Subject: Own-label floor robot, 100,000 a year

Hello,

Our shops need an entry-price robot vacuum cleaner that also mops, finds its way by lidar and charges itself on a dock. Buyers have hard floors, some rugs, pets and little patience. We expect 100,000 sets a year, and the set must leave the works at no more than 75 dollars.

It has to pass under a sofa with 105 mm of clearance, and turn round between chair legs 375 mm apart. Robot and dock together must stay under 3.6 kg. We want 4,000 Pa of suction, 2.8 hours of quiet cleaning, at least 0.25 m/s, and room for 180 ml of dust and 250 ml of water, 0.3 kg in all. It should cross sloped door sills 12 mm high, sweep along skirting boards, touch furniture gently and stop at stairs. Reckon on an hour a day for three years, with wet floors, grit and hair.

Two things are fixed. Our spare battery pack is 14.4 V, 2.6 Ah, 70 x 37 x 37 mm and 210 g; an owner must be able to change it with a screwdriver. Our mains adapter gives 19 V, 1 A through a 5.5 x 2.1 mm plug. Owners must be able to free the brushes of hair without tools.

The set must meet IEC 60335-2-2, and its laser must be class 1 to IEC 60825-1.

The maker is a general appliance factory with its own toolroom, machining, plastics and assembly lines, and the usual metal, foundry, rubber, textile and electronics suppliers nearby.

Please send us a design that we can tool.

Regards,
Purchasing, household appliances

---

## What the sofa, the sill and the pack decide

The pack holds 14.4 x 2.6 = 37.4 Wh. Spread over 2.8 hours, that allows 13.4 W for everything, so quiet cleaning is budgeted at 13 W.

For traction I take the heaviest robot that the brief allows: 3.4 kg without its dock, plus 0.3 kg of water and dust. If carpet, mop and brushes drag with a third of that weight, the wheels must push 12 N. On a 70 mm tyre that is 0.21 Nm a wheel.

## A round body with its water behind the axle

| Choice | Taken | Alternative, and why it loses |
|---|---|---|
| Outline | Round, 335 mm | A square front of that width has corners 237 mm from the centre. It sweeps 474 mm, and the chair legs allow 375. |
| Tyre | 70 mm | An 80 mm tyre lifts the deck and turret by 10 mm, to 104 mm. That leaves 1 mm under the sofa. |
| Mop | Fixed pad, fed by a small pump | Spinning pads need more geared motors, out of the same 13 W and 75 dollars. |
| Wheel drive | Small brushed motor and gears | A direct motor must give 0.21 Nm itself; the small motor gives 0.0085 Nm. |

The wheels stand 220 mm apart on an axis through the body's centre, with a caster in front. Battery, fan and main board lie ahead of the axle. The bin and tank slide in from the rear, so the mop follows the roller.

A full tank pulls the tail down. A steel bar of 25 x 108 x 12 mm over the caster, less its holes, weighs 245 g and acts 115 mm ahead of the axle. I estimate the loaded centre of mass at 3.5 mm ahead. Without the bar it would lie about 5.5 mm behind, and the caster would lift.

## Keeping both tyres on the floor

Each wheel sits on an arm that can drop 26 mm. A tension spring pulls with about 11.6 N on a 35 mm lever. At the tyre, 55 mm from the pivot, that gives 7.4 N. The lighter wheel carries an estimated 10 N, so the robot rests on firm stops and the spring acts only over hollows and sills. An arm at full drop trips a switch that reports a lifted robot.

Four spur stages give 56:1. At 4,500 rpm the wheel turns at 80 rpm, or 0.29 m/s. The motor's 4 W is 8.5 mNm; times 56, with two thirds left after friction, it gives 0.32 Nm against the 0.21 needed. At a 0.8 Nm stall the last mesh carries 0.8/0.0124 = 65 N. On a tooth 4.6 mm wide, of module 0.8 and form factor 0.4, that is 44 MPa; acetal yields at about 65 MPa at room temperature. The pinion's root, heat and repeated stalls are still to be worked out.

The side brush uses the same pinion and first three gears, so four gear moulds serve three drives. The cost target decides this.

## Hair, dust and the way of the air

The roller is 38 mm across and 151 mm long, with bristle rows between rubber blades. Its 8 W motor gives 8.3 mNm; through 7.1:1 and two meshes that is about 0.05 Nm, against 0.04 needed. The housing floats on two pivots, so the roller rises 4.7 mm and sinks 1.4 mm with the floor. A silicone bellows joins it to the fixed bin mouth.

The side brush reaches 53 mm past the rim. Its motor gives about 0.06 Nm at 150 rpm, against 0.03 needed.

The fan is a bought blower rated at 4,000 Pa and 32,000 rpm. It is brushless, because brushes would wear quickly at that speed over 1,100 hours. It needs 0.0067 Nm x 3,350 rad/s = 22 W of its 30 W.

## Seeing, touching and stopping

The lidar stands in a 70 mm turret and looks out between four posts. A belt of 5.8:1 turns it at 310 rpm. The motor offers 12 mNm at the head, which needs 4. Power and data cross a slip ring.

The bumper floats 4 mm back, or 2.5 mm back and 3 mm sideways. Two switches, set 27 degrees to each side, tell a nose knock from a flank knock. Three cliff sensors look down near the rim. The front one is 39 mm ahead of the caster roller's axle, which is 0.13 s at full speed.

## Materials and processes at 100,000 a year

| Pieces | Material | Process, and what it asks |
|---|---|---|
| Chassis, battery hatch | PC-ABS V0 | Injection moulding; flame-retardant, as they enclose the cells |
| Shell, bumper, ducts, roller housing, mop plate, dock housing | PC-ABS | Injection moulding; mostly 0.6 degrees of draft, slides only for features that face sideways or lock the core in |
| Top disc | Acrylic | Injection moulding; polished face |
| Bin tub, tank cover, lid | Clear PC | Injection moulding; tub and cover welded |
| Gears, hubs, caster, sliders | Acetal | Injection moulding; gates kept off running faces |
| Gear cases | PBT-GF30 | Injection moulding; stiff, to hold gear centres |
| Tyres | TPU | Moulded over ribs on the hub |
| Bellows, fan mount | Silicone | Pressed |
| Roller core | ABS | Sawn from tube and drilled; tufts stapled in |
| Seals; mop pad | Foam; fabric | Die cutting |
| Charging plates; dock contacts | Steel DC01; phosphor bronze | Stamping, nickel plating |
| Wheel axles, caster stem | C10C steel | Cold heading |
| Counterweight | S235 | Sawn bar, drilled |
| Springs | Spring or stainless steel | Coiled |

Motors, blower, pump, filter, bearings, sensors, switches and screws are bought.

## Charging and leads

The adapter feeds two sprung contacts in the dock. They meet 28 mm plates under the nose, and a charger on the main board gives the pack 0.67 A. Leads run under the deck to plugs round the board's edge, with slack at the arms, roller and bumper. Sprung pins feed the pump, so the bin pulls out with no plug.

## Building it, and getting the hair out

Wheel, roller, brush and lidar modules are built aside, and the gear cases greased before closing. The chassis takes the first three from above, then the fan, duct and board. The bin slides in from the rear and the bumper goes on from the front. The shell, carrying the lidar, closes with eight screws from below. The pack follows from underneath, behind a hatch with four screws.

The owner draws two thumb sliders together to free the roller's guard. The side brush and caster pull off by hand.

## Check against the brief

| Target | Verdict |
|---|---|
| 105 mm sofa | Met: 94 mm at the turret |
| Turn within 375 mm | Met: 338 mm over the bumper's ears; only bristles reach further |
| 3.6 kg with dock | Met by estimate: 3.2 kg |
| 4,000 Pa | Not shown: the blower is rated at just 4,000 Pa, before the losses in filter and ducts. These must be worked out, and suction at the roller tested |
| 2.8 h quiet | Not shown: 37.4 Wh / 13 W = 2.9 h with a new pack, but at the loads above the wheel, roller and side brush motors alone give about 12 W at their shafts, and draw more. The loads in quiet mode must be measured |
| 0.25 m/s | Met: 0.29 m/s |
| 180 ml dust, 250 ml water | Met: about 210 ml up to the filter (195 ml of it in the tub), and 300 ml |
| 0.3 kg payload | Not shown: the 3.5 mm of balance is an estimate, and a brimful tank with dust exceeds 0.3 kg. The load on the caster must be weighed |
| 12 mm sloped sills | Not shown: the belly clears 10 mm, so astride a sill each tyre keeps only about the spring's 7.4 N. Grip must be worked out, then tested |
| Skirting, gentle touch, stairs | To be tested |
| An hour a day for three years | To be tested with wet floors, grit and hair, above all the brushed motors, whose makers must state their life |
| Pack and adapter | Met in size: a 72 x 39 mm bay and a 5.5 x 2.1 mm jack. The pack's terminals are assumed; the buyer must confirm them |
| Pack changed with a screwdriver | Met: four screws |
| Hair out without tools | Met for roller, side brush and caster |
| IEC 60335-2-2, IEC 60825-1 | To be tested; the ranger is bought as class 1 |
| 75 dollars | Not costed; parts, mould cavities and line time for 100,000 a year must be added up before release. Shared gears, brushed drives, a fixed mop and a charge-only dock serve it |

These weak spots stay open:

- The bin's air outlet is only 42 x 6.5 mm, squeezed between filter and lid, and will cost suction. If too little is left, it must be made taller or the blower stronger.
- The caster's dome hangs 5 mm above the floor, so a higher square step meets it before the roller. I need the buyer's steepest sill.
- The mop cannot lift, so the owner must take it off for rugs. If the buyer refuses that, it needs a lift.
- The balance margin with a full tank is small, so on a slope the robot may sit back on its mop. The cure is a heavier bar.
- At full suction, 45 W empties the pack in 0.8 h.
- There is no emergency stop; the power key, a lifted wheel or a missing bin stops the drives. The safety assessment must settle whether that is enough.

design.py (build123d, millimetres) builds the pieces and their assembly, and ends with product, the parts list, where each made piece names the folder of its shop programs. Its other words: bodies: what moves as one, the first standing still; joins: how the copies of a body hold; joints: a tree, each at 0 in the pose drawn; stops: copies that meet at the end of a range; couples: gears, screws, belts and cables; followers: pushed along until they touch; rolls: how it runs on the floor; springs: their two ends; cables: drawn only; order: each copy with the way it comes from, and how far; show: about six seconds of the product at work; along: threaded on before the wire is fixed; slings: cloth or cord fast to two bodies; bends: pressed aside as the other moves; limbs: a latch, tab or flap that bends as part of its piece; yearly: how many are made in a year; spec: the ratings, loads, sizes and flows of such a product; drives: what moves each axis; tools: tool points with their payload. Part 1 of 4:

FILE: design.py
"""Robot vacuum with mop and lidar, on its charging dock. x forward, y left, origin on the floor between the drive wheels."""

import functools
import math

from build123d import *


def polar(r, angle, about=(0, 0)):
    return (about[0] + r * math.cos(math.radians(angle)), about[1] + r * math.sin(math.radians(angle)))


def pair(*points):
    """Each point on the left and on the right."""
    return [(x, side * y) for x, y in points for side in (1, -1)]


# Mouldings and their screws
SKIN, WALL, THIN, RIB, FLOOR = 3, 2.2, 1.6, 2.6, 3  # shell and bumper; other walls; inner pieces; the root of a tall wall; the chassis
DRAFT = 0.6
BOSS, PILOT, CLEAR = 6.2, 2.4, 3.2  # for 2.9 mm thread-forming screws
SMALL_BOSS, SMALL_PILOT, SMALL_CLEAR = 4.6, 1.8, 2.4  # for 2.2 mm thread-forming screws
PRESS, PIN_PRESS, GLUE_GAP = 0.08, 0.02, 0.06  # interference on crush ribs and knurls, and on captive pins; play in a glued seat

# Body
RADIUS, HEIGHT = 167.5, 94
BELLY, BELLY_R, RIM, RIM_R = 10, 124, 19, 147  # the flat underside, and the rim that it rises to
SEAM, DECK, DISC_TOP, DISC_R = 23, 73.5, 75.5, 155
CEILING = DECK - SKIN
GAP = (-8, 1)  # between shell and bumper
NOSE, NOSE_R, NOSE_SEAM = (-1, 0), 151.5, 60  # the wall behind the bumper
CASE_SCREWS, CASE_POST = [*pair((108, 61), (-22, 147), (-66.5, 116.5)), (27, -78), (23.5, 90)], 50
GRILLE_ANGLE, GRILLE_Z, GRILLE_PITCH, GRILLE_RISE, GRILLE_HOLE, EXHAUST_HOLE = 114.5, 47, 3.9, 1.9, 1.5, 1.8
GRILLE_ROWS = (10, 11, 12, 13, 14, 15, 16, 15, 16, 15, 14, 13, 12, 11, 10)
SPEAKER_R, SPEAKER_Z, SPEAKER_D = 151, 41, 36  # behind the right grille
BUTTONS, BUTTON_TOP, BUTTON_BRIM, KEY_TRAVEL = {"power": ((123, 0), 21), "home": ((100, 0), 16)}, DISC_TOP + 0.3, CEILING - 1.8, 0.3
PLATES, PLATE_SIZE, PLATE_CORNER = pair((117, 40)), 28, 5
PLATE_T, PLATE_TAB, PLATE_NOTCH, PLATE_FOLD = 0.3, 6, 1.3, 3.4
CLIFFS, CLIFF_SIZE, CLIFF_EAR, CLIFF_SEAT = [((151.6, 0), 0), ((73, 133), 241), ((73, -133), -61)], (9, 22), 15, 27
HATCH, HATCH_T, HATCH_SEAT, HATCH_SCREWS = (19, 103, -70, -3), 1.8, 16.6, [(86, -66), (35, -66), (80, -8), (28, -8)]
LABEL, LABEL_DEPTH, SPRUE, BRUSH_RING = (38, 78, 1, 83), 0.3, (60, 20), (27, 30)  # the label's recess, the gate's pad in it, and the ring round the side brush
PACK, PACK_SIZE, PACK_Z, PACK_LEAD, BAY_ROOF = (59, -36.5), (70, 37, 37), 11.9, (33, -41), 51  # four 18650 cells
PACK_TOP, PACK_FOAM, PACK_BLADES, SOCKET_HOLE = PACK_Z + PACK_SIZE[2], 3, (-3.5, 0, 3.5), (11, 13)
FLOOR_RIBS = [((7, -37.5), (7, 37.5), 24), ((7, 5.4), (96.5, 5.4), 30), ((86, 58), (108, 61), 28), ((108, 61), (121, 88), 48), ((72, 73), (97.2, 112.7), 48),
              ((27, -78), (27, -58), 48), ((27, -78), (27, -98), 21), ((-22, 147), (-22, 161), 48), ((-22, -147), (-22, -161), 48), ((84, 92), (113.5, 72.5), 46),
              ((59, 5.4), (59, -15.8), 29), ((86.8, 31), (101.6, 14.5), 33), ((60, -57.2), (60, -95), 30)]  # from, to and top

# Main board
BOARD_Z, BOARD_T, BOARD_HOLE, BOARD_SCREWS = 56, 1.6, 2.5, [(82, -52), (84, 50), *pair((132, 19))]
MAIN_OUTLINE = [(73, 72, 2), (100, 72, 2), (100, 52, 2), (126, 52, 2), (138, 30, 2)]
PLUGS = {"battery": (80.5, -41), "pump": (78, -30), "speaker": (78, -22), "lidar motor": (78, -14.5), "lidar": (78, -6), "fan": (78, 5.5),
         "left wheel": (82, 68), "left lift": (86, 60.5), "left cliff": (94.5, 60.5), "left bump": (127, 38), "receiver": (133.5, 8), "front cliff": (133.5, -8),
         "right wheel": (82, -68), "right lift": (86, -60.5), "right cliff": (94.5, -60.5), "right bump": (127, -38), "charge": (118, 47.5), "wall": (118, -47.5),
         "side brush": (106, -47.5), "roller": (78, -60.5)}

# Bumper
BUMPER_SEAM, BUMPER_TOP, BUMPER_TRAVEL, STRIP_Z = 21, 73.3, 4, (16.8, 18.8)
STRIP_SCREWS = [polar(163.4, side * angle) for angle in (18, 51, 86) for side in (1, -1)]
STRIP_BOSS_TOP = 30
BUMPER_BAND, STRIP_EAR = (69, 31, 0.7), (3, 16, 1.5)  # half angle, top and projection of the rubbing band; from, to and projection of the ears
BUMPER_PINS, BUMPER_RIB_X, BUMPER_STOP_Y = pair((152, 38), (33, 151.6)), 25, 22
BUMPER_PLAY = [(0, 0), *pair((-2.5, 3), (-BUMPER_TRAVEL, 1))]  # where a pin can go in its V window: the bumper floats back and sideways
SPRING_Y, SPRING_Z, SPRING_X = 30, 42, (148.5, 160.7)
BUMPER_COIL, ARM_COIL, LATCH_COIL = (6, 0.4), (6.5, 0.8), (9, 0.6)  # outside and wire
BUMP_ANGLE, BUMP_R, BUMP_SWITCH_Z = 27, 148.9, 23  # the switches face outward, so a knock on a flank trips only the near one
FOOT_R, FOOT_STOP = 156, 152.4  # the ribs that work the switches' levers: 8.85 from a switch's holes at rest, 5.25 on the stop
WINDOWS, WINDOW_SIZE, WINDOW_Z, WINDOW_TAPER = (-77, 0), (14, 31), 45.5, 14  # wall sensor; dock receiver

# Gear trains, from the motor on: module, teeth of the pinion, teeth of the wheel
# Before a gear case is shut, its teeth, pins and journals are greased with a PAO and PTFE grease for plastics, NLGI 2, 0.3 g a case
STAGES = [(0.5, 12, 36), (0.5, 12, 36), (0.6, 13, 34), (0.8, 13, 31)]
LEVELS, CASE_W = [(0.4, 2.1), (2.35, 4.35), (4.6, 7.8), (8.05, 12.65)], 12.8
ROLLER_STAGES = [(0.7, 12, 38), (0.9, 12, 27)]
ROLLER_LEVELS, ROLLER_CASE_W = [(0.4, 3.8), (4.2, 9.4)], 9.6
PRESSURE_ANGLE, ADDENDUM, SHIFT, BACKLASH = 25, 0.95, 0.15, 0.2  # the last three in modules
GATE_SINK = 0.5  # depth of the notch that keeps a gate's stub below a thrust face
GEAR_PIN, PIN_LENGTH, ROLLER_PIN_LENGTH, COVER_SEAT, PIN_BOSS, SPIGOT = 2, 16, 14, 2.2, 2, 0.8
PIN_SEAT, ROLLER_PIN_SEAT = PIN_LENGTH - CASE_W - COVER_SEAT, ROLLER_PIN_LENGTH - ROLLER_CASE_W - COVER_SEAT
MOTOR_D, MOTOR_HOLES = 24.4, 17  # the face of 300, 310 and 370 motors


def train(stages, bearings):
    """The axes from the motor's to the output's, which is the origin; bearings lead from the output to the motor."""
    axes = [(0, 0)]
    for (module, pinion, wheel), bearing in zip(stages[::-1], bearings):
        axes.append(polar(module * (pinion + wheel) / 2, bearing, axes[-1]))
    return axes[::-1]


# Wheels; an arm's own axes are x forward, y up and z outboard, from the axle and the gear room's inner face
TYRE_D, TYRE_W, TRACK, TREADS, RIM_D, TYRE_KEYS = 70, 17, 220, 30, 59, 12
AXLE_D, AXLE_ENDS, AXLE_FLATS, AXLE_HEX, AXLE_JOURNAL, AXLE_THREAD = 5.95, (-13, 14.9), 5, -4.9, 4, (3, 5, 6.5)  # M3, tapped and drilled depth
BUSH, BUSH_Z = (6, 10, 8), -4.6
AXLE_Z, ARM_Y = TYRE_D / 2, 121.1
WHEEL_MID = TRACK / 2 - ARM_Y
WELL = [(45, 99.5), (45, 137.5), (-25, 137.5), (-25, 119.5), (-38, 119.5), (-38, 99.5)]
ARM_AXES, ARM_SCREWS = train(STAGES, (0, 45, -25, 22)), [(13, 15), (31, -7), (58, 14.5)]
ARM_PIVOT, ARM_DROP, ARM_HOOK, ARM_FINGER, FINGER_D, ARM_STOP = (55, -6), 27, (44, 29), (28, 15), 6, 17
HOOD_Z, HOOD_EAR_Z, HOOD_SCREWS = (22, 70.2), 30, [(0, 144.5), (-45.5, 106), (66.5, 92.5)]
HOOD_HOOK, LIFT_SWITCH, PIVOT_Y = (-33, 126.5), (17, 144, 28.9), (96, 141)
SWITCH_SIZE, SWITCH_HOLES = (6.5, 12.8, 5.8), pair((-1.75, 3.25))  # D2F
LEVER_PIVOT, LEVER_SWING = (2.25, -5.4), 15.5  # of its hinged lever

# Caster
CASTER, CASTER_WELL, CASTER_ROOF, CASTER_D, CASTER_TOP = (121, 0), 47, 34, 43, 24.2
CASTER_TRAIL, CASTER_ROLLER, CASTER_W, CASTER_PIN, STEM_D, STEM_Z = 8, 20, 19, 26, 4, (21.9, 46.6, 50.5)
STEM_HEAD, STEM_GROOVE = (6.4, 1.3), (3.2, 1.8)  # across and high; four fingers click into the groove, so the caster pulls out by hand
WEIGHT, WEIGHT_Z, WEIGHT_SCREWS = (103, 128, -54, 54), (39.5, 51.5), pair((115.5, 40))  # keeps the caster down when the tank is full
KEY_POST = (110, 0)  # backs the board between the keys, and locates the weight
WEIGHT_HOLES = [([CASTER], 9), ([KEY_POST], 4.5), (WEIGHT_SCREWS, 3.5)]

# Side brush; its gear case hangs from the motor, with its own z downward
BRUSH, BRUSH_R, BRUSH_ANGLE, BRUSH_DROOP, BRUSH_HUB_D, BRUSH_ROOT = (96, -99), 83, -119, 8.5, 22, (12, 8.8)
BRUSH_CASE_Z, TUFT_D = 38.1, 2.6
BRUSH_AXES, BRUSH_SCREWS = train(STAGES, (-60, -170, 132, 82)), [(-18.5, 18), (20, -1), (0.5, -31.5)]
BRUSH_MOTOR_TURN = 12

# Main roller; its gear case's own axes are those of the right arm
ROLLER_X, ROLLER_D, ROLLER_Y, CORE_D, CORE_WALL = -27, 38, (-72, 79), 22, 3.5
ROLLER_Z = ROLLER_D / 2
ROWS, TUFTS, TUFT_PITCH, TUFT_DEPTH, TUFT_APEX, TUFT_TWIST = 3, 17, 4.3, 2.3, 14, 110  # rows, each a chevron, and the tufts in each half of it; angles from the floor, forward
BLADE_ANGLE, BLADE_SWEEP, BLADE_NOTCH = 19, 10, 25  # a beater blade lies between each two rows
FRAME, FRAME_Z, FRAME_WINDOW, FRAME_TAIL = (-59, -2, -81, 92), 5, (-46.8, -10), (-69, 34)
SLIDER, SLIDER_TRAVEL, SQUEEGEE_PITCH = (-67, -56.5, 16, 32), 3, 4.1
BOLT, BOLT_Z, BOLT_LUG, BOLT_COIL = (-53.5, -50.2, 8, 47.3), (7.3, 10.3), (47.5, 53), (3, 0.3)  # the sliders' bolts and their spring
ROLLER_CASE_Y, ROLLER_AXES, ROLLER_SCREWS = -83.2, train(ROLLER_STAGES, (35, 35)), [(-9, 15.5), (16, -7.5), (36.5, 25.5)]
FLOAT_PIVOT, FLOAT_Y, FLOAT, SINK = (14, 22), 41, 6.5, 2  # it swings FLOAT up and SINK down, so the roller's weight lies on its bristles
THROAT_X, THROAT_Y, THROAT_Z, FLANGE_X, FLANGE_Z, FLOAT_STOP = -51, 43, (23, 36), -4.6, 13, (-45, 30)

# Air way
FAN, FAN_D, FAN_Z, FAN_EYE, FAN_LEAD, FAN_GASKET = (56, 44), 60, (16, 46), 26, -69, 4.5
DUCT_Z, DUCT_TOP, BULKHEAD, DUCT_GASKET = 49, 66.6, -58.3, 4
DUCT_SCREWS, DUCT_WELLS, DUCT_WELL_Z = pair((-63.5, 103)), [polar(40, 25, FAN), polar(40, -105, FAN)], 32
OUTLET = (20, 62, 58, 64.5)  # of the bin: y, y, z, z
MOUTH_Z, MOUTH_HALF, INLET_Z, BELLOWS_FOLD = 18, 98, (23, 41), (52, 16, 45.5)  # the plate that holds the bellows; the bin's inlet; the fold's y, z, z
CUFF, CUFF_GROOVE, CUFF_DEPTH, CUFF_WALL = 1.4, 1.1, 1.8, 1  # each end of the bellows is squeezed in a groove between two walls
COLLAR, MOUTH_FACE = 2 * CUFF_WALL + CUFF_GROOVE, WALL + 0.6  # the rim that holds such a groove, and its face on the mouth
THROAT_SEAT, MOUTH_SEAT = (THROAT_Y + 0.2, THROAT_Z[0] - 0.2, THROAT_Z[1] + 0.2), (THROAT_Y + 0.6, *INLET_Z)  # what the rims surround: y, z, z
DUCT_END, DUCT_SIDE, PLENUM_TOP = 130, -41.6, CEILING - 0.2  # the exhaust ends in a walled room behind the left grille
FOAM, FOAM_ANGLE, FOAM_SIZE = (-66, 140), 20, (46, CEILING - RIM - FLOOR, 3)
POGO = (-81, 55.5)

# Lidar
LIDAR, TURRET_R, COLLAR_R, SCAN_SLOT = (25, 0), 35, 37.5, (77.5, 87)
TURRET_POSTS = [polar(32, side * angle) for angle in (55, 125) for side in (1, -1)]
LIDAR_SCREWS, LIDAR_Z, LIDAR_MOTOR, TABLE_Z = [polar(38, angle) for angle in (0, 140, -140)], 60, (-52, 0), 68
BELT_Z, BELT_CORD, BELT_R = 65.6, 1.5, (27.5, 4.75)
HEAD_R, HEAD_SCREWS, RANGER_SCREWS, HEAD_SEAT, OPTICS = 28, pair((-17, 10)), pair((0, 20.5)), 75, [(12, 7), (-11, 10)]  # screwed from above
INDEX_TEETH, INDEX_R = 15, 20.2

# Bin and mop
BIN_FRONT, BIN_HALF, BIN_CORNER, BIN_Z = -61, 127, (-92, 88), (17, 49, 59, 66.7)
CLIP_ANGLE, LATCH_HALF, LATCH_X, LATCH_Z, LATCH_TRAVEL = 162.6, 34, -142.3, 44, 3.7
LATCH_SPRING, LATCH_HOOK, LATCH_RAMP, LATCH_LEAN = (-152, 0), 9, 20, 0.6  # the hook's lead-in in degrees; its back leans, so that it clicks in
LATCH_RAILS, RAIL_SIZE, RAIL_PLAY = pair((-158, LATCH_HALF - 0.5)), (WALL, 3), 0.3  # on the tank cover: they keep the latch from cocking
LID_AXIS, LID_LUG, LID_PIN, LID_OPEN, CLIP_OPEN = (-63.6, 62.6), (79, 83), (74, 88), 110, 5  # the lid is hinged at the bin's front
LID_BORE = 1.988  # the pins' knurls hold in it; polycarbonate bears no tighter fit
DUST, FILTER, FILTER_Z, GASKET_Z = (-112, -63.2, -69, 69), (-113.4, -63.2, -70.2, 70.2), (52.2, 58), (50.2, 53.2)
FLAP_AXIS, FLAP_OPEN, FLAP_LEDGE = (-64.8, 45.5), 75, -68.4
PUMP, PUMP_Z, BARBS, FILLER = (-128, -16), 58, [(-124.5, 0), (-131.5, 0)], (-112, 92)
PAD_T, PAD_SQUEEZE, MOP_HALF, MOP_PEGS = 2, 0.6, 135, pair((-72, 60))
DRIP_HOLES = {16: 1.2, 48: 1.8, 80: 2.5}  # wider away from the feed

# Dock; its own origin is at the foot of its back
DOCK_X, DOCK_HALF, DOCK_DEPTH, DOCK_Z = 214, 94, 116, (30, 62, 69)
DOCK_POSTS, DOCK_BOARD_SCREWS, SOLE_SCREWS = pair((-24, 68)), pair((-24, 22)), pair((-26, 12), (-17, 78))
DOCK_LAMP, DOCK_BOARD_Z = (-27, -32), 38
DOCK_JACK, JACK_WAY = (-11, 46, 10.5), (-20, 57)  # it faces across; the adapter's plug lies in a bay in the sole, and its cord leaves by the notch
BEAMS, BEAM_X, VANE_X, BEAM_SLIT = {"LEFT": 7, "MIDDLE": 0, "RIGHT": -7}, -19.5, -35.2, 0.8  # the beacons stand 9 behind the vanes' edges
DOCK_OUTLINE, DOCK_PLUGS, DOCK_WAY = (-33, -15, -56, 35), {"jack": (-19.5, 31), "contacts": (-28, 31)}, (-21, 39)  # board, its plugs and the leads' hole
CONTACT_ROOT, CONTACT_Z, CONTACT_T, CONTACT_W, CONTACT_LIFT, CONTACT_SLOPE, CONTACT_BEND = -30, 2, 0.6, 10, 2, 50, 1.5


# Sketches and features

def disc(at, d):
    return Face(Wire.make_circle(d / 2, Plane((*at, 0))))


def discs(points, d):
    return [disc(at, d) for at in points]


def poly(*corners):
    """A face through corners (x, y) or (x, y, radius)."""
    if sum(a[0] * b[1] - b[0] * a[1] for a, b in zip(corners, corners[1:] + corners[:1])) < 0:
        corners = corners[::-1]
    face = Face(Wire.make_polygon([(c[0], c[1], 0) for c in corners]))
    for x, y, radius in (c for c in corners if len(c) == 3 and c[2]):
        face = face.fillet_2d(radius, [face.vertices().sort_by_distance((x, y, 0))[0]])
    return face


def both_sides(*corners):
    """A face that is symmetric about the x axis, from its left half."""
    return poly(*corners, *[(c[0], -c[1], *c[2:]) for c in corners[::-1]])


def rect(x0, x1, y0, y1, radius=0):
    return poly((x0, y0, radius), (x1, y0, radius), (x1, y1, radius), (x0, y1, radius))


def patch(at, length, width, radius=0):
    return rect(at[0] - length / 2, at[0] + length / 2, at[1] - width / 2, at[1] + width / 2, radius)


def hexagon(flats):
    return poly(*[polar(flats / math.sqrt(3), 60 * k) for k in range(6)])


def hull(circles, more=0):
    """The belt line round circles (centre, radius)."""
    edges, order = [], []
    for angle in range(360):
        ux, uy = polar(1, angle + 0.5)
        outmost = max(circles, key=lambda c: c[0][0] * ux + c[0][1] * uy + c[1])
        if not order or outmost != order[-1]:
            order.append(outmost)
    order = order[:-1] if order[0] == order[-1] else order
    normals = [math.degrees(math.atan2(b[1] - a[1], b[0] - a[0]) - math.acos((ra - rb) / math.dist(a, b))) for (a, ra), (b, rb) in zip(order, order[1:] + order[:1])]
    for k, (at, r) in enumerate(order):
        start, end, (to, r_to) = normals[k - 1], normals[k], order[(k + 1) % len(order)]
        edges.append(Edge.make_three_point_arc(*[polar(r + more, a, at) for a in (start, start + (end - start) % 360 / 2, end)]))
        edges.append(Edge.make_line(polar(r + more, end, at), polar(r_to + more, end, to)))
    return Face(Wire(edges))


def slot(a, b, width):
    return hull([(a, width / 2), (b, width / 2)])


def grown(sketch, by):
    return Face(sketch.face().outer_wire().offset_2d(by, kind=Kind.INTERSECTION))


def tongue(room):
    """The lip that leads a cover into a room for welding."""
    return grown(room, -0.15) - grown(room, -1.35)


def listed(shapes):
    return [s for item in shapes for s in listed(item)] if isinstance(shapes, (list, tuple)) else [shapes]


def drawn(sketches, start, end, draft=DRAFT, along="z"):
    """Solids that have the sketches' outline at start and narrow toward end. Along x a sketch is (y, z), along y it is (x, z)."""
    plane, sign = {"z": (Plane.XY, 1), "x": (Plane.YZ, 1), "y": (Plane.XZ, -1)}[along]
    solids = []
    for face in [f for sketch in listed(sketches) for f in sketch.faces()]:
        solid = Solid.extrude(Pos(Z=sign * start) * face, (0, 0, sign * (end - start)))
        if draft:
            sides = [f for f in solid.faces() if abs(f.normal_at().Z) < 0.5]
            solid = solid.draft(sides, Plane((0, 0, sign * start), z_dir=(0, 0, sign * (end - start))), draft)
        solids.append(plane.location * solid)
    return solids


def spun(profile, at=(0, 0)):
    """A profile of (r, z) or (r, z, radius), revolved about an upright axis."""
    return Pos(*at) * Solid.revolve(Plane.XZ.location * poly(*profile), 360, Axis.Z)


def pad(sketches, start, end, draft=DRAFT, along="z"):
    add(drawn(sketches, start, end, draft, along))


def pocket(sketches, start, end, draft=DRAFT, along="z"):
    add(drawn(sketches, start, end, draft, along), mode=Mode.SUBTRACT)


def bore(points, d, start, end, along="z"):
    pocket(discs(points, d), start, end, 0, along)


def cored(points, d, mouth, floor, along="z"):
    """Moulded holes, d wide at the mouth."""
    pocket(discs(points, d), mouth, floor, DRAFT, along)


def crush_ribs(outer, inner, mouth, floor, count=6):
    """Relieves a seat or a spigot between two diameters, so that only its ribs grip. They are drawn nearly crushed"""
    ribs = [Rot(Z=360 * k / count) * rect(1, outer, -0.7, 0.7) for k in range(count)]
    pocket(disc((0, 0), outer) - disc((0, 0), inner) - ribs, mouth, floor, 1.5)


def turn(profile, at=(0, 0), mode=Mode.ADD):
    add(spun(profile, at), mode=mode)


def cut(*solids):
    add(listed(solids), mode=Mode.SUBTRACT)


def keep(*solids):
    add(listed(solids), mode=Mode.INTERSECT)


def blade(profile, half, root, tip):
    """A hook or arm with the profile (x, z), whose sides narrow from root to tip."""
    return drawn(profile, -half - 1, half + 1, 0, "y")[0] & drawn(rect(-200, 200, -half, half), root, tip)[0]


def radial(angle, shapes):
    """Shapes drawn on the x axis, turned to an angle and to its mirror image."""
    return [Rot(Z=side * angle) * shape for shape in listed(shapes) for side in (1, -1)]


def swung(point, about, angle):
    dx, dy = point[0] - about[0], point[1] - about[1]
    return polar(math.hypot(dx, dy), math.degrees(math.atan2(dy, dx)) + angle, about)


def shifted(points, by):
    return [(x + by[0], y + by[1]) for x, y in points]


def handed(points, hand):
    return [(x, hand * y) for x, y in points]


# Chassis, shell and bumper

@functools.cache
def belly(t):
    """All that lies above the robot's underside, when that is moved in by t."""
    chin, inset = 30, t * math.tan(math.radians(30))
    with BuildPart() as form:
        turn([(0, BELLY + t), (BELLY_R, BELLY + t), (RIM_R, RIM + t), (200, RIM + t), (200, 80), (0, 80)])
        pad(rect(80, 138 - inset, inset - 61, 61 - inset, 11 - inset), RIM + 1 + t, BELLY + t, chin)  # the flat for the charging plates
        turn([(0, 0), (41, 0), (41, BELLY + t - 0.4), (17, RIM + t), (0, RIM + t)], BRUSH, Mode.SUBTRACT)  # the side brush's dish
    return form.part


def bay_plan(by=0):
    """The bin's bay, open to the rear."""
    return grown(both_sides((BIN_FRONT, BIN_CORNER[1]), (BIN_CORNER[0], BIN_HALF), (-190, BIN_HALF)), 0.5 + by)


def hatch_plan(by=0):
    return grown(rect(*HATCH, 4), by) - disc(CASTER, CASTER_WELL + 5 - 2 * by)


def cliff_plan(length, width, radius=0, ahead=0):
    return [Pos(*at) * Rot(Z=angle) * patch((0, ahead), length, width, radius) for at, angle in CLIFFS]


def cliff_screws():
    return [polar(CLIFF_EAR, angle + 90, at) for at, angle in CLIFFS]


def brush_screws():
    return [(BRUSH[0] + x, BRUSH[1] - y) for x, y in BRUSH_SCREWS]


def wheel_wells():
    return [poly(*[(x, side * y) for x, y in WELL]) for side in (1, -1)]


def pack_bay(by=0):
    return patch(PACK, PACK_SIZE[0] + 2 + 2 * by, PACK_SIZE[1] + 2 + 2 * by, 2 + by)


def pivot_screws():
    return pair((FLOAT_PIVOT[0] - 7, FLOAT_Y - 3.5))


def fan_well(by):
    return disc(FAN, FAN_D + 3 + 2 * by) + rect(5 - by, FAN[0], 54.5 - by, 75.2 + by) + rect(5 - by, 30 + by, 60, 80 + by)


def mouth_posts(length, width, inward):
    """Round the two ends of the duct's mouth."""
    return [patch(at, length, width) for at in pair((BULKHEAD + WALL / 2, MOUTH_HALF - inward))]


def plenum_walls():
    """With the shell they close the exhaust off from the inside; two posts hold the foam across the room."""
    width, _, thick = FOAM_SIZE
    posts = [Pos(*FOAM) * Rot(Z=FOAM_ANGLE) * (patch((side * width / 2, 0), 5.6, 7.4) - patch((0, 0), width - 0.2, thick - 0.2)) for side in (1, -1)]
    walls = [rect(-104, BULKHEAD - 0.1, DUCT_END - RIB, DUCT_END), rect(DUCT_SIDE - RIB, DUCT_SIDE, DUCT_END + 0.1, 146), slot((DUCT_SIDE - 0.8, 150), (-36, 162), RIB)]
    return [(wall - bay_plan()) & disc((0, 0), 2 * (RADIUS - SKIN - 0.5)) for wall in walls + posts]


def stem_seat():
    """The caster stem's bore, with a bead for its groove that has a ramp each way."""
    r, bead, low, high = STEM_D / 2 + 0.05, STEM_D / 2 - 0.3, STEM_Z[1], STEM_Z[1] + STEM_GROOVE[1]
    return spun([(0, CASTER_ROOF), (r + 0.45, CASTER_ROOF), (r + 0.1, CASTER_ROOF + 0.4), (r, low), (bead, low + 0.4), (bead, high - 0.4), (r, high), (0, high)], CASTER)


def bumper_stops():
    """Two ribs that take a knock when the bumper is pushed right in."""
    face = math.sqrt((RADIUS - SKIN) ** 2 - (BUMPER_STOP_Y + RIB / 2) ** 2) - BUMPER_TRAVEL
    return [rect(147.5, face, side * BUMPER_STOP_Y - RIB / 2, side * BUMPER_STOP_Y + RIB / 2) for side in (1, -1)]


def bumper_windows(by=0):
    """The springs centre the bumper's pins in the points of four V windows."""
    return [hull([(at, 1.6) for at in shifted(BUMPER_PLAY, (x - 0.1, y))], by) for x, y in BUMPER_PINS]


def at_switches(r0, r1, t0, t1):
    """A rectangle at each bump switch: r runs outward, t toward the flank."""
    return [Rot(Z=side * BUMP_ANGLE) * rect(r0, r1, side * t0, side * t1) for side in (1, -1)]


def chassis_fittings():
    """Walls, wells and bosses, from the belly up."""
    nose = disc(NOSE, 2 * NOSE_R) - disc(NOSE, 2 * (NOSE_R - RIB))
    with BuildPart() as part:
        pad([nose & sector for sector in (rect(100, 170, 20, 58), rect(100, 170, -58, -20), rect(96, 170, 79, 130))], RIM, NOSE_SEAM - 0.2)
        pad([patch((SPRING_X[0] - 1.05, side * SPRING_Y), 2.6, 6.4) for side in (1, -1)], RIM, SPRING_Z + 4)
        pad(bumper_stops(), RIM, 34)
        pad(at_switches(149, FOOT_STOP + 0.05, -14.6, -9.4), RIM, 30)  # the bumper's stops beside the switches
        pad(disc(CASTER, CASTER_WELL + 2 * WALL), BELLY, CASTER_ROOF + FLOOR)
        add([Pos(*CASTER) * Rot(Z=60 * k) * drawn(rect(2, CASTER_WELL / 2, -0.9, 0.9), CASTER_ROOF + 1, WEIGHT_Z[0])[0] for k in range(6)])
        pad(discs(WEIGHT_SCREWS, BOSS + 0.6), BELLY, WEIGHT_Z[0])
        pad(pack_bay(FLOOR), BELLY, BAY_ROOF + WALL)
        pad([patch((ARM_PIVOT[0], side * y), 5, 2) for y in (PIVOT_Y[0] - 1.2, PIVOT_Y[1] + 1.2) for side in (1, -1)], BELLY, AXLE_Z + ARM_PIVOT[1] + 2)  # keep the arms' pivots in
        pad(discs(CASE_SCREWS, 11.6), BELLY, CASE_POST + 1.5)
        pad([grown(well, RIB) for well in wheel_wells()], BELLY, HOOD_Z[0])
        pad(fan_well(RIB) - fan_well(0), BELLY, DUCT_Z)
        pad(((bay_plan(RIB) - bay_plan()) & disc((0, 0), 2 * (RADIUS - SKIN - 0.6))) - rect(-62, 0, -100, 100), BELLY, BIN_Z[3])
        pad(discs(pair(*HOOD_SCREWS), BOSS), BELLY, HOOD_EAR_Z)
        pad([slot(at, polar(3, math.copysign(141.5, -at[1]), at), 7) for at in DUCT_SCREWS] + [slot(CASE_SCREWS[-1], (CASE_SCREWS[-1][0], 84), 7)],
            BELLY, DUCT_Z)  # tied to the nearest wall
        pad(discs(DUCT_WELLS, BOSS), BELLY, DUCT_WELL_Z)
        pad(mouth_posts(7, 6.6, 0.8), BELLY, 36)
        pad(discs(HATCH_SCREWS, 10.4), BELLY, HATCH_SEAT + THIN)
        pad(discs(HATCH_SCREWS, SMALL_BOSS), BELLY, HATCH_SEAT + 7.4)
        pad(discs(cliff_screws(), SMALL_BOSS), BELLY, CLIFF_SEAT)
        pad(discs(brush_screws(), SMALL_BOSS + 0.4), BELLY, BRUSH_CASE_Z - CASE_W / 2 - WALL)
        pad(at_switches(BUMP_R - 3.4, BUMP_R + 1.8, -5.5, 5.5), RIM, BUMP_SWITCH_Z)
        pad([patch((FLOAT_PIVOT[0], side * (FLOAT_Y - 3.3)), 9, 6) for side in (1, -1)] + discs(pivot_screws(), BOSS), BELLY, FLOAT_PIVOT[1] + 2.7)
        pad([patch((2.5, side * (FLOAT_Y + 1.4)), 3, 2) for side in (1, -1)], BELLY,
            FLOAT_PIVOT[1] - 3 - (FLOAT_PIVOT[0] - 1) * math.tan(math.radians(SINK)))  # the roller's lower stops
        pad([Rot(Z=-GRILLE_ANGLE) * (patch((SPEAKER_R, side * 18), 7.4, 7) - patch((SPEAKER_R, 0), 3.2, SPEAKER_D + 0.2)) for side in (1, -1)], RIM, SPEAKER_Z + 8)
        pad(Rot(Z=-GRILLE_ANGLE) * patch((SPEAKER_R, 0), 2, 8), RIM, SPEAKER_Z - SPEAKER_D / 2)
        pad(plenum_walls(), RIM - 4, PLENUM_TOP)
        pad(rect(BULKHEAD - 2, DUCT_SIDE, DUCT_END - RIB, DUCT_END + 0.6), BELLY, DUCT_Z)
        add([drawn(slot(start, end, 1.8), BELLY, top)[0] for start, end, top in FLOOR_RIBS])
        keep(belly(1))
    return part.part


def make_chassis():
    rear, floor_top = rect(-200, GAP[0], -200, 200), RIM + FLOOR
    rails = disc((0, 0), 2 * RADIUS - 8) - rect(-76, 200, -200, 200)
    lugs = [*bumper_windows(2), *at_switches(150, 159, -18, -1), *[patch(at, 13, 12, 2) for at in pair((BUMPER_RIB_X - 1, 153.5))]]
    lugs = [lug & disc((0, 0), 2 * (RADIUS - SKIN - BUMPER_TRAVEL - 0.2)) for lug in lugs]
    lugs += cliff_plan(CLIFF_SIZE[0] + 4, CLIFF_SIZE[1] + 11, 2, 2.5) + [grown(stop, 0.1) for stop in bumper_stops()]
    with BuildPart() as part:
        # floor, rear rim and the hatch's ledge
        add(belly(0))
        cut(belly(FLOOR))
        keep(drawn(disc((0, 0), 2 * DISC_R) + (disc((0, 0), 2 * RADIUS - 5) & rear) + lugs, BELLY - 1, 30))
        add(spun([(166, RIM), (RADIUS, SEAM), (165.5, SEAM), (164.4, RIM + 1), (164.4, RIM)]) & drawn(rear, 0, 30, 0)[0])
        pad([rect(GAP[0] - WALL, GAP[0], side * 153, side * 165.7) for side in (1, -1)], RIM + 1, SEAM, 0)
        add((drawn(hatch_plan(WALL), BELLY, 30)[0] & belly(1)) - belly(HATCH_T + WALL))
        add(chassis_fittings())
        pad((bay_plan(WALL) - bay_plan(-1)) & rails, RIM + 1, BIN_Z[0] - 2.2)
        pad(disc(BRUSH, BRUSH_RING[1]) - disc(BRUSH, BRUSH_RING[0]), RIM + 0.5, RIM - 1.2, 5)
        cut(drawn(rect(*LABEL, 1) - disc(SPRUE, 6.4), BELLY, BELLY + LABEL_DEPTH), drawn(discs(pair(HOOD_SCREWS[0]), 4.6), BELLY, RIM + 0.6))
        # openings
        cut(drawn(hatch_plan(), BELLY - 1, 30)[0] - belly(HATCH_T), drawn(discs(HATCH_SCREWS, 7.4), BELLY - 1, HATCH_SEAT), drawn(pack_bay(), BELLY - 1, BAY_ROOF))
        pocket(disc(CASTER, CASTER_WELL), BELLY - 1, CASTER_ROOF)
        pocket(wheel_wells(), HOOD_Z[0] + 1, BELLY - 1)
        pocket(rect(BIN_FRONT, FRAME[1] + 0.7, FRAME[2] - 0.8, FRAME[3] + 0.8) + rect(-44, -2.5, -95.6, -80) + bay_plan(-0.16), SEAM + 1, BELLY - 1)
        pad((bay_plan(1) - bay_plan(-6)) & rails, BIN_Z[0] - 0.2, BIN_Z[0] - 2.2, 0)  # the bin's rails
        cut(drawn(discs(CASE_SCREWS, 8.4), BELLY - 1, CASE_POST - WALL), drawn(discs(CASE_SCREWS, BOSS + 0.4), CASE_POST + 2, CASE_POST, 8),
            drawn(discs(DUCT_SCREWS, 3.8), BELLY - 1, DUCT_Z - 12))
        pocket([*cliff_plan(CLIFF_SIZE[0] + 0.4, CLIFF_SIZE[1] + 0.4), *bumper_windows(), disc(BRUSH, 15.4),
                *[patch((x, y + side * (PLATE_SIZE / 2 - 0.2)), PLATE_TAB + 0.6, 1.2) for x, y in PLATES for side in (1, -1)]], BELLY - 1, floor_top, 0)
        pocket([patch((FLOAT_PIVOT[0], side * (FLOAT_Y - 2.2)), 5.3, 5) for side in (1, -1)], FLOAT_PIVOT[1] + 3, FLOAT_PIVOT[1] - 2.5)
        pocket(mouth_posts(WALL + 0.65, 6, 2.6), 36, BELLY + FLOOR)
        # posts on the roofs of caster well and battery bay; pegs for switches and springs
        add(drawn(disc(CASTER, 7.2), CASTER_ROOF + 1, STEM_Z[1] + STEM_GROOVE[1]) + drawn([*discs(BOARD_SCREWS[2:], BOSS), disc(KEY_POST, 4)], CASTER_ROOF + 1, BOARD_Z)
            + drawn(disc(BOARD_SCREWS[0], SMALL_BOSS), BAY_ROOF + 1, BOARD_Z) + drawn(disc(BOARD_SCREWS[0], SMALL_BOSS), BAY_ROOF + 1, BAY_ROOF - 1.8)
            + drawn(radial(BUMP_ANGLE, discs(shifted(SWITCH_HOLES, (BUMP_R, 0)), 1.95)), BUMP_SWITCH_Z - 1, BUMP_SWITCH_Z + 4)
            + drawn(discs([(side * SPRING_Y, SPRING_Z) for side in (1, -1)], 4.8), SPRING_X[0] - 1, SPRING_X[0] + 2.5, 5, "x"))
        # holes
        cut(stem_seat(), drawn(patch(CASTER, 9, 1.3) + patch(CASTER, 1.3, 9), STEM_Z[2], WEIGHT_Z[0] + 0.1))
        holes = [(WEIGHT_SCREWS, PILOT, WEIGHT_Z[0], BELLY + FLOOR), (CASE_SCREWS, CLEAR, CASE_POST - 3, CASE_POST + 1),
                 (pair(*HOOD_SCREWS), PILOT, HOOD_EAR_Z, floor_top - 0.3),
                 (DUCT_SCREWS, PILOT, DUCT_Z, DUCT_Z - 13), (DUCT_WELLS, PILOT, DUCT_WELL_Z, BELLY + FLOOR), (pivot_screws(), PILOT, FLOAT_PIVOT[1] + 3, BELLY + FLOOR),
                 (BOARD_SCREWS[2:], SMALL_PILOT, BOARD_Z, BOARD_Z - 12), (BOARD_SCREWS[:1], SMALL_PILOT, BOARD_Z, BOARD_Z - 5.6),
                 (cliff_screws(), SMALL_PILOT, CLIFF_SEAT, floor_top - 0.5),
                 (brush_screws(), SMALL_PILOT, BRUSH_CASE_Z - CASE_W / 2 - WALL, floor_top - 0.5), (HATCH_SCREWS, SMALL_PILOT, HATCH_SEAT - 0.5, HATCH_SEAT + 6)]
        cut([drawn(discs(points, d), mouth, floor) for points, d, mouth, floor in holes], drawn(patch(PACK_LEAD, *SOCKET_HOLE, 0.5), BAY_ROOF - 1, BOARD_Z, 0),
            Pos(*FAN) * Rot(Z=FAN_LEAD) * drawn(rect(30, 36, -1.2, 1.2), DUCT_Z + 1, FAN_Z[1] - 0.3)[0])
    return part.part


def shell_form(t):
    """The upper shell's outside, or with t = SKIN its room."""
    past = 3 * bool(t)
    with BuildPart() as form:
        turn([(0, SEAM - past), (RADIUS - t + past / 100, SEAM - past), (RADIUS - 0.5 - t, DECK - t, 4 - t), (0, DECK - t)])
        keep(drawn(rect(-200, GAP[0] - t, -200, 200), SEAM - past, DECK + 1))
        pad(disc(NOSE, 2 * (NOSE_R - t)), SEAM - past, DECK - t)
    return form.part


def shell_mouths():
    """The openings for the bin and behind the bumper."""
    return drawn(rect(-200, -70, -BIN_HALF - 1, BIN_HALF + 1), RIM, BIN_Z[3] + 0.3) + drawn(rect(2.7, 200, -200, 200), RIM, NOSE_SEAM)


def grille_holes(side):
    step, middle = math.degrees(GRILLE_PITCH / RADIUS), len(GRILLE_ROWS) // 2
    mouths = [(*polar(RADIUS, GRILLE_ANGLE + step * (k - (count - 1) / 2)), GRILLE_Z + GRILLE_RISE * (row - middle)) for row, count in enumerate(GRILLE_ROWS) for k in range(count)]
    return [drawn(disc((x, z), EXHAUST_HOLE if side > 0 else GRILLE_HOLE), side * (y - 4.5), side * (y + 1), 0, "y")[0]
            for x, y, z in mouths]  # straight across, as their slide moves


def plain_shell():
    lidar_screws = shifted(LIDAR_SCREWS, LIDAR)
    with BuildPart() as part:
        add(shell_form(0))
        cut(shell_form(SKIN), shell_mouths())
        under = CEILING + 0.5
        add(drawn(discs(CASE_SCREWS, BOSS), under, CASE_POST) + drawn(discs(lidar_screws, BOSS), under, LIDAR_Z + THIN)
            + drawn([rect(-150, -64, side * 70 - 0.6, side * 70 + 0.6) for side in (1, -1)], under, BIN_Z[3] + 0.3)  # guides over the bin
            + drawn(patch((LATCH_X - LATCH_HOOK - 0.1 - WALL / 2, 0), WALL, 28), under, BIN_Z[3] + 0.3)  # the latch's catch
            + drawn([patch((0, side * (ARM_Y + 0.3)), 9, RIB) for side in (1, -1)], under, AXLE_Z + ARM_STOP)  # the robot stands on these, over the wheels' axles
            + drawn(at_switches(BUMP_R - 3.2, BUMP_R - 0.6, -2.5, 2.5), under, BUMP_SWITCH_Z + SWITCH_SIZE[2] + 0.2)  # keep the switches down
            + drawn(Rot(Z=-GRILLE_ANGLE) * patch((SPEAKER_R, 0), 6, 1.4), under, SPEAKER_Z + SPEAKER_D / 2 + 0.2))
        cut(drawn(discs(CASE_SCREWS, PILOT), CASE_POST, CASE_POST + 11), drawn(discs(CASE_SCREWS, 3.6), DECK, CASE_POST + 10),
            drawn(discs(lidar_screws, PILOT), LIDAR_Z + THIN, CEILING), drawn([patch((0, side * TRACK / 2), 24, TYRE_W + 2, 2) for side in (1, -1)], CEILING - 1, CEILING + 1),
            drawn([disc(LIDAR, 2 * HEAD_R + 1.8), *discs(shifted(TURRET_POSTS, LIDAR), SMALL_CLEAR), *[disc(at, d + 0.6) for at, d in BUTTONS.values()]], CEILING, DECK, 0))
    return part.part


def make_upper_shell():
    with BuildPart() as part:
        add(plain_shell())
        cut(grille_holes(-1), grille_holes(1))  # speaker; the exhaust on the left
    return part.part


def make_top_disc():
    with BuildPart() as part:
        turn([(0, DECK), (DISC_R, DECK), (DISC_R, DISC_TOP - 0.6), (DISC_R - 0.6, DISC_TOP), (0, DISC_TOP)])
        pocket([disc(LIDAR, 2 * COLLAR_R + 0.4), *[disc(at, d + 0.6) for at, d in BUTTONS.values()]], DECK, DISC_TOP, 0)
    return part.part


def scan_slots():
    posts = [Rot(Z=math.degrees(math.atan2(y, x))) * rect(30, 40, -1.7, 1.7) for x, y in TURRET_POSTS]
    return drawn(disc((0, 0), 2 * TURRET_R + 1), DECK - 1, SCAN_SLOT[1])[0] - drawn(posts, HEIGHT, DECK - 2)


def make_turret_cap():
    sill = SCAN_SLOT[0]
    with BuildPart() as part:
        turn([(0, HEIGHT), (TURRET_R - 1.5, HEIGHT), (TURRET_R, HEIGHT - 1.5), (TURRET_R + 0.2, sill), (COLLAR_R - 1, sill), (COLLAR_R - 0.05, sill - 1.5), (COLLAR_R, DECK),
              (TURRET_R - 1.5, DECK), (TURRET_R - 1.7, HEIGHT - 2.6), (TURRET_R - 2.6, HEIGHT - 1.7), (0, HEIGHT - 1.7)])
        cut(scan_slots())
        pad(discs(TURRET_POSTS, SMALL_BOSS), HEIGHT - 1.5, DECK)
        cored(TURRET_POSTS, SMALL_PILOT, DECK, HEIGHT - 4)
    return part.part


def button(d):
    """A key cap on the stem of a 6 x 6 tactile switch; its brim keeps it under the deck."""
    top, stem = BUTTON_TOP, BOARD_Z + BOARD_T + 9.5
    with BuildPart() as part:
        turn([(0, top), (d / 2 - 0.4, top), (d / 2 - 0.06, top - 0.4), (d / 2, BUTTON_BRIM + 1.2), (d / 2 + 1.2, BUTTON_BRIM + 1.2), (d / 2 + 1.2, BUTTON_BRIM),
              (d / 2 - 1.2, BUTTON_BRIM), (d / 2 - 1.3, top - 1.5), (3.3, top - 1.5), (3.18, stem - 3.5),
              (1.75 - PRESS / 2, stem - 3.5), (1.75 - PRESS / 2, stem), (1.3, stem), (1.2, top - 1.5), (0, top - 1.5)])
        crush_ribs(4.2, 3, stem - 3.5, stem, 3)
    return part.part


def make_power_button():
    return button(BUTTONS["power"][1])


def make_home_button():
    return button(BUTTONS["home"][1])


def bumper_form(t):
    past = bool(t)
    return spun([(0, BUMPER_SEAM - past), (RADIUS - t + past / 100, BUMPER_SEAM - past), (RADIUS - 0.5 - t, BUMPER_TOP - t, 4 - t), (0, BUMPER_TOP - t)])


def window_plan(by=0):
    reach = (WINDOW_SIZE[1] - WINDOW_SIZE[0]) / 2
    return slot((0, -reach), (0, reach), WINDOW_SIZE[0] + 2 * by)


def window_holes():
    return [Rot(Z=angle) * drawn(Pos(0, WINDOW_Z) * window_plan(), RADIUS, RADIUS - 5, WINDOW_TAPER, "x")[0] for angle in WINDOWS]


def make_bumper():
    (angle, band, proud), lip = BUMPER_BAND, DISC_R + 0.5
    ribs = [at_switches(FOOT_R, RADIUS, t - THIN / 2, t + THIN / 2) for t in (-5.3, -12)] + [patch(at, THIN, 12) for at in pair((BUMPER_RIB_X, 160.3))]
    with BuildPart() as part:
        add(bumper_form(0))
        add(spun([(RADIUS - 1, BUMPER_SEAM), (RADIUS + proud, BUMPER_SEAM), (RADIUS + proud - 0.15, band - 0.8), (RADIUS - 1, band + 0.6)])
            & drawn(rect(polar(RADIUS, angle)[0], 200, -200, 200), BUMPER_SEAM, 80)[0])
        cut(bumper_form(SKIN))
        keep(drawn(rect(GAP[1], 200, -200, 200), BUMPER_SEAM, 80))
        pad(discs(STRIP_SCREWS, SMALL_BOSS + 0.4), STRIP_BOSS_TOP, BUMPER_SEAM)
        add([rib & bumper_form(1) for rib in drawn(ribs, RIM + FLOOR + 0.2, BUMPER_TOP - 1, -DRAFT)])  # they ride on the chassis; at each switch one presses, one stops
        turn([(0, BUMPER_TOP - SKIN), (lip, BUMPER_TOP - SKIN), (lip, BUMPER_TOP - 1.5), (lip + 5.5, BUMPER_TOP), (lip + 5.5, 80), (0, 80)], mode=Mode.SUBTRACT)  # ducks under the disc
        seats = [(side * SPRING_Y, SPRING_Z) for side in (1, -1)]
        pad(discs(seats, 7.4), SPRING_X[1] + 1.8, SPRING_X[1], 3, "x")
        pad(discs(seats, 4.8), SPRING_X[1] + 0.5, SPRING_X[1] - 2.5, 5, "x")
        cored(STRIP_SCREWS, SMALL_PILOT, BUMPER_SEAM, STRIP_BOSS_TOP - 1.5)
        cut(window_holes())
    return part.part


def make_bumper_strip():
    (low, high), (x0, x1, proud) = STRIP_Z, STRIP_EAR
    room = (disc((0, 0), 306) & rect(-10, 200, -150, 150)) + cliff_plan(CLIFF_SIZE[0] + 3, CLIFF_SIZE[1] + 12, 3)[0] + radial(61, rect(145, 161, -17, 17, 3)) + disc(BRUSH, 40)
    ear = [(x0, RADIUS - 1.3), (x0 + 2.5, RADIUS + proud), (x0 + 6, RADIUS + proud), (x1, RADIUS - 2)]
    with BuildPart() as part:
        turn([(140, low), (RADIUS - 1.2, low), (RADIUS, BUMPER_SEAM), (RADIUS - 1.8, BUMPER_SEAM), (RADIUS - 2.4, high), (140, high)])
        keep(drawn(rect(GAP[1], 200, -200, 200), BUMPER_SEAM, low))
        pocket(room, low, high, 0)
        pad([poly(*handed(ear, side)) for side in (1, -1)], BUMPER_SEAM, high, 0)
        pad([disc(at, 6.8) & disc((0, 0), 2 * RADIUS - 2.2) for at in STRIP_SCREWS], high - 0.5, BUMPER_SEAM)
        pad(discs(BUMPER_PINS, 3), high - 0.5, RIM + FLOOR + 0.8, 0)
        bore(STRIP_SCREWS, 4.6, low, high + 0.4)
        bore(STRIP_SCREWS, SMALL_CLEAR, low, BUMPER_SEAM)
    return part.part


def make_sensor_window():
    with BuildPart() as part:
        pad(window_plan(-0.12 - 1.2 * math.tan(math.radians(WINDOW_TAPER))), 2.7, 0, WINDOW_TAPER)
        pad(patch((0, 0), 1.4, WINDOW_SIZE[1] - 3), 2.7, 3.4, 5)  # parts sender from receiver
    return part.part


def make_battery_hatch():
    with BuildPart() as part:
        pad(hatch_plan(-0.25), 0, 30, 0)
        keep(belly(0))
        cut(belly(HATCH_T))
        add([boss & belly(1) for boss in drawn(discs(HATCH_SCREWS, 7), BELLY, HATCH_SEAT)])
        pocket(discs(HATCH_SCREWS, 4.7), BELLY - 1, HATCH_SEAT - 1.4)
        bore(HATCH_SCREWS, SMALL_CLEAR, BELLY, HATCH_SEAT)
    return part.part


def strip(path, t, radius):
    """The section of a strip whose middle runs through path, with bends of that inner radius."""
    sides = []
    for way in (1, -1):
        corners = []
        for k, (x, y) in enumerate(path):
            legs = [math.atan2(b[1] - a[1], b[0] - a[0]) for a, b in zip(path, path[1:])][max(k - 1, 0):k + 1]
            bend = math.remainder(legs[-1] - legs[0], math.tau)
            reach = way * t / 2 / math.cos(bend / 2)
            corners.append((x - reach * math.sin(legs[0] + bend / 2), y + reach * math.cos(legs[0] + bend / 2), (radius + t * (way * bend < 0)) * (len(legs) > 1)))
        sides += corners[::way]
    return poly(*sides)


def tabbed_plate(ends):
    """A plate with two tabs that rise from its edges and run on through ends; z = 0 is its back."""
    half, t = PLATE_SIZE / 2, PLATE_T
    with BuildPart() as part:
        pad(patch((0, 0), PLATE_SIZE, PLATE_SIZE, PLATE_CORNER) - [patch((0, side * half), PLATE_TAB + 2, 2 * PLATE_NOTCH) for side in (1, -1)], -t, 0, 0)
        tab = strip([(half - 2, -t / 2), (half - t / 2, -t / 2), *ends], t, t)
        add([Rot(Z=angle) * drawn(tab, -PLATE_TAB / 2, PLATE_TAB / 2, 0, "x")[0] for angle in (0, 180)])
    return part.part

def make_charging_plate():
    """Its tabs pass through the floor and are folded over."""
    edge, over = (PLATE_SIZE - PLATE_T) / 2, FLOOR + PLATE_T / 2
    return tabbed_plate([(edge, over), (edge - PLATE_FOLD, over)])


def coil(outer, wire, length):
    with BuildPart() as part:
        pad(disc((0, 0), outer) - disc((0, 0), outer - 2 * wire), 0, length, 0)
    return part.part


def make_bumper_spring():
    return coil(*BUMPER_COIL, SPRING_X[1] - SPRING_X[0])


# Gears and their cases: z = 0 is the inner face of the wall that carries the motor

def tip_radius(module, teeth, shift):
    return module * (teeth / 2 + ADDENDUM + shift)


def teeth_of(module, teeth, shift):
    """An involute outline with round roots, and a tooth on the x axis."""
    pressure, pitch = math.radians(PRESSURE_ANGLE), module * teeth / 2
    base, tip, root = pitch * math.cos(pressure), tip_radius(module, teeth, shift), pitch - module * (1.25 - shift)
    thick = (math.pi / 2 + 2 * shift * math.tan(pressure) - BACKLASH / 2) / teeth + math.tan(pressure) - pressure
    half = lambda r: math.degrees(thick - math.tan(a := math.acos(min(base / r, 1))) + a)
    start, step, edges = max(base, root + 0.25 * module), 360 / teeth, []
    for k in range(teeth):
        at = step * k
        edges += [Edge.make_three_point_arc(*[polar(r, at + side * half(r)) for r in (start, (start + tip) / 2, tip)]) for side in (-1, 1)]
        edges += [Edge.make_line(polar(tip, at - half(tip)), polar(tip, at + half(tip))),
                  Edge.make_three_point_arc(polar(start, at + half(start)), polar(root, at + step / 2), polar(start, at + step - half(start)))]
    return Face(Wire.combine(edges)[0])


def pinion_of(stage):
    return teeth_of(stage[0], stage[1], SHIFT)


def wheel_of(stage):
    return teeth_of(stage[0], stage[2], -SHIFT)


def phases(stages, axes):
    """How far each gear, from the motor's on, is turned to mesh; the output stands at 0."""
    turned = [0]
    for (_, pinion, wheel), at, to in zip(stages[::-1], axes[::-1], axes[-2::-1]):
        way = math.degrees(math.atan2(to[1] - at[1], to[0] - at[0]))
        turned.append(way + 180 + 180 / pinion + (way - turned[-1]) * wheel / pinion)
    return turned[::-1]


def motor_pinion(stage):
    with BuildPart() as part:
        pad(pinion_of(stage), 0.3, 4.8, 0)
        turn([(0, 0.3), (1.3, 0.3), (1 - PRESS / 2, 0.6), (1 - PRESS / 2, 4.8), (0, 4.8)], mode=Mode.SUBTRACT)  # the 2 mm motor shaft
    return part.part


def running_bore(d, low, high):
    """A bore with a land of 3 mm in the middle, from which it opens toward both chamfered ends."""
    middle, r = (low + high) / 2, d / 2 + ((high - low) / 2 - 1.5) * math.tan(math.radians(DRAFT))
    turn([(0, low), (r + 0.3, low), (r, low + 0.3), (d / 2, middle - 1.5), (d / 2, middle + 1.5), (r, high - 0.3), (r + 0.3, high), (0, high)], mode=Mode.SUBTRACT)


def step_gear(stages, levels, k, width):
    """The wheel of stage k and the pinion of the next, on a sleeve that fills the case's width; all but the first stand on a boss."""
    (low, high), top, foot, end = levels[k], min(levels[k + 1][1] + 0.1, width - 0.15), PIN_BOSS * bool(k) + 0.15, width - 0.15
    with BuildPart() as part:
        pad(wheel_of(stages[k]), low, high, 0)
        pad(pinion_of(stages[k + 1]), high, top, 0)
        pad(disc((0, 0), 4.3), high, end)
        pad(disc((0, 0), 4.3), high, foot)
        running_bore(GEAR_PIN + 0.1, foot, end)
        pocket(rect(0, 2.4, -0.7, 0.7), width, end - GATE_SINK)
    return part.part


def make_motor_pinion():
    return motor_pinion(STAGES[0])


def make_first_gear():
    return step_gear(STAGES, LEVELS, 0, CASE_W)


def make_second_gear():
    return step_gear(STAGES, LEVELS, 1, CASE_W)


def make_third_gear():
    return step_gear(STAGES, LEVELS, 2, CASE_W)


def output_wheel(stage, level, hub):
    """The last wheel of a train: rim, web and hub."""
    low, high = level
    pad(wheel_of(stage), low, high, 0)
    pocket(disc((0, 0), stage[0] * (stage[2] - 3.1) - 4) - disc((0, 0), hub), high, low + 2.2, 3)


def gear_room(stages, axes, screws=()):
    return [(axes[0], MOTOR_D / 2 - 0.2)] + [(at, tip_radius(m, wheel, -SHIFT) + 0.6) for (m, _, wheel), at in zip(stages, axes[1:])] + [(at, 2.4) for at in screws]


def motor_holes(at, angle):
    return [polar(side * MOTOR_HOLES / 2, angle, at) for side in (1, -1)]


def case_half(room, axes, face, seam, seat, tight=False):
    """One half of a gear case, from its inner face to the seam. The gears' pins are pressed into one half, and slip into chamfered seats in the other."""
    way, r = math.copysign(1, face - seam), (GEAR_PIN - PIN_PRESS if tight else GEAR_PIN + 0.1) / 2
    pad(hull(room, THIN), seam, face + way * THIN)
    pocket(hull(room), seam, face)
    for k, at in enumerate(axes[1:-1]):
        mouth, floor = face + PIN_BOSS * (k > 0 > way), face + way * (seat + 0.05)
        if mouth != face:
            pad(disc(at, 4.4), face - 1, mouth)
        if seat > THIN:
            pad(disc(at, 4.4), face + way, face + way * (seat + 0.7))
        turn([(0, mouth), (r + 0.3, mouth), (r, mouth + way * 0.3), (r, floor), (0, floor)], at, Mode.SUBTRACT)


def spigots(points, seam):
    """Round two of a case's screws; they lead its cover on and locate it."""
    pad(discs(points[:2], 4.2), seam, seam + SPIGOT, 8)


def spigot_seats(points, seam):
    pocket(discs(points[:2], 4.3), seam, seam + SPIGOT + 0.1, 8)


def motor_seat(at, angle, screw):
    bore([at], 6.4, -THIN, 0)
    bore(motor_holes(at, angle), screw + 0.2, -THIN, 0)


def screw_wells(points, seam, outside):
    pad(discs(points, 7), outside - 1, seam)
    pocket(discs(points, 4.8), outside, seam + WALL)
    bore(points, SMALL_CLEAR, seam, seam + WALL + 1)


# Wheel modules, the arms drawn for the right side and the hoods for the left

ARM_ROOM, ARM_SEAM, ARM_MOTOR_TURN = gear_room(STAGES, ARM_AXES, ARM_SCREWS), CASE_W / 2, 112


def arm_lug():
    return poly(ARM_PIVOT, polar(13, -86, ARM_AXES[0]), polar(13, -55, ARM_AXES[0])) + slot(ARM_PIVOT, polar(13, -71, ARM_AXES[0]), 8) - hull(ARM_ROOM, 0.6)


def make_right_arm_case():
    seat, end, lip = BUSH[1] / 2 - PRESS / 2, BUSH_Z + BUSH[2], LEVELS[2][0] - 0.3
    with BuildPart() as part:
        case_half(ARM_ROOM, ARM_AXES, 0, ARM_SEAM, PIN_SEAT)
        pad(arm_lug(), ARM_SEAM, -THIN)
        pad(disc(ARM_PIVOT, 7.6), -THIN + 0.5, 102.3 - ARM_Y)  # the pivot's sleeve
        pad(rect(-4, 4, 13, ARM_STOP) - hull(ARM_ROOM, 0.6), ARM_SEAM, -THIN)  # bears the shell
        pad(hull([(ARM_HOOK, 3.5), ((ARM_HOOK[0] - 1, 19), 3), ((ARM_HOOK[0] + 11, 18), 2)]) - hull(ARM_ROOM, 0.6), ARM_SEAM, ARM_SEAM - WALL)  # the spring's horn
        pad(discs(ARM_SCREWS, 6.2), -1, ARM_SEAM)
        spigots(ARM_SCREWS, ARM_SEAM)
        pad(disc((0, 0), 14), -1, lip)
        pad(disc((0, 0), 14), -1, BUSH_Z)
        turn([(0, BUSH_Z), (seat + 0.35, BUSH_Z), (seat, BUSH_Z + 0.4), (seat, end), (3.3, end), (3.3, lip), (0, lip)], mode=Mode.SUBTRACT)  # seat of the 6 x 10 x 8 bush
        crush_ribs(10.5, 8, BUSH_Z, end)
        motor_seat(ARM_AXES[0], ARM_MOTOR_TURN, 3)
        cored(ARM_SCREWS, SMALL_PILOT, ARM_SEAM + SPIGOT, -0.4)
        cored([ARM_PIVOT], 3.65, ARM_SEAM, -20)  # 3.1 at the sleeve's end
        bore([ARM_HOOK], 3, 0, ARM_SEAM)
    return part.part


def make_right_arm_cover():
    outside, r, end = CASE_W + THIN, AXLE_JOURNAL / 2 + 0.05, AXLE_ENDS[1] + 0.1
    with BuildPart() as part:
        case_half(ARM_ROOM, ARM_AXES, CASE_W, ARM_SEAM, COVER_SEAT, tight=True)
        pad(arm_lug(), ARM_SEAM, outside)
        pad(disc(ARM_FINGER, FINGER_D), outside - 1, 146 - ARM_Y)  # meets the lower stop and trips the lift switch
        pad(disc((0, 0), 7.4), outside - 0.5, end + 0.8)
        turn([(0, CASE_W), (r + 0.3, CASE_W), (r, CASE_W + 0.3), (r, end), (0, end)], mode=Mode.SUBTRACT)  # the axle's outer bearing
        screw_wells(ARM_SCREWS, ARM_SEAM, outside)
        spigot_seats(ARM_SCREWS, ARM_SEAM)
        cored([ARM_FINGER], 2.6, 25, outside)
        cored([ARM_PIVOT], 3.3, ARM_SEAM, outside)
    return part.part


def finger_down():
    return swung(ARM_FINGER, ARM_PIVOT, ARM_DROP)


def hood_room():
    return drawn(rect(-39.2, 65.2, 99.3, 138, 1), HOOD_Z[0] - 1, HOOD_Z[1] + 1)
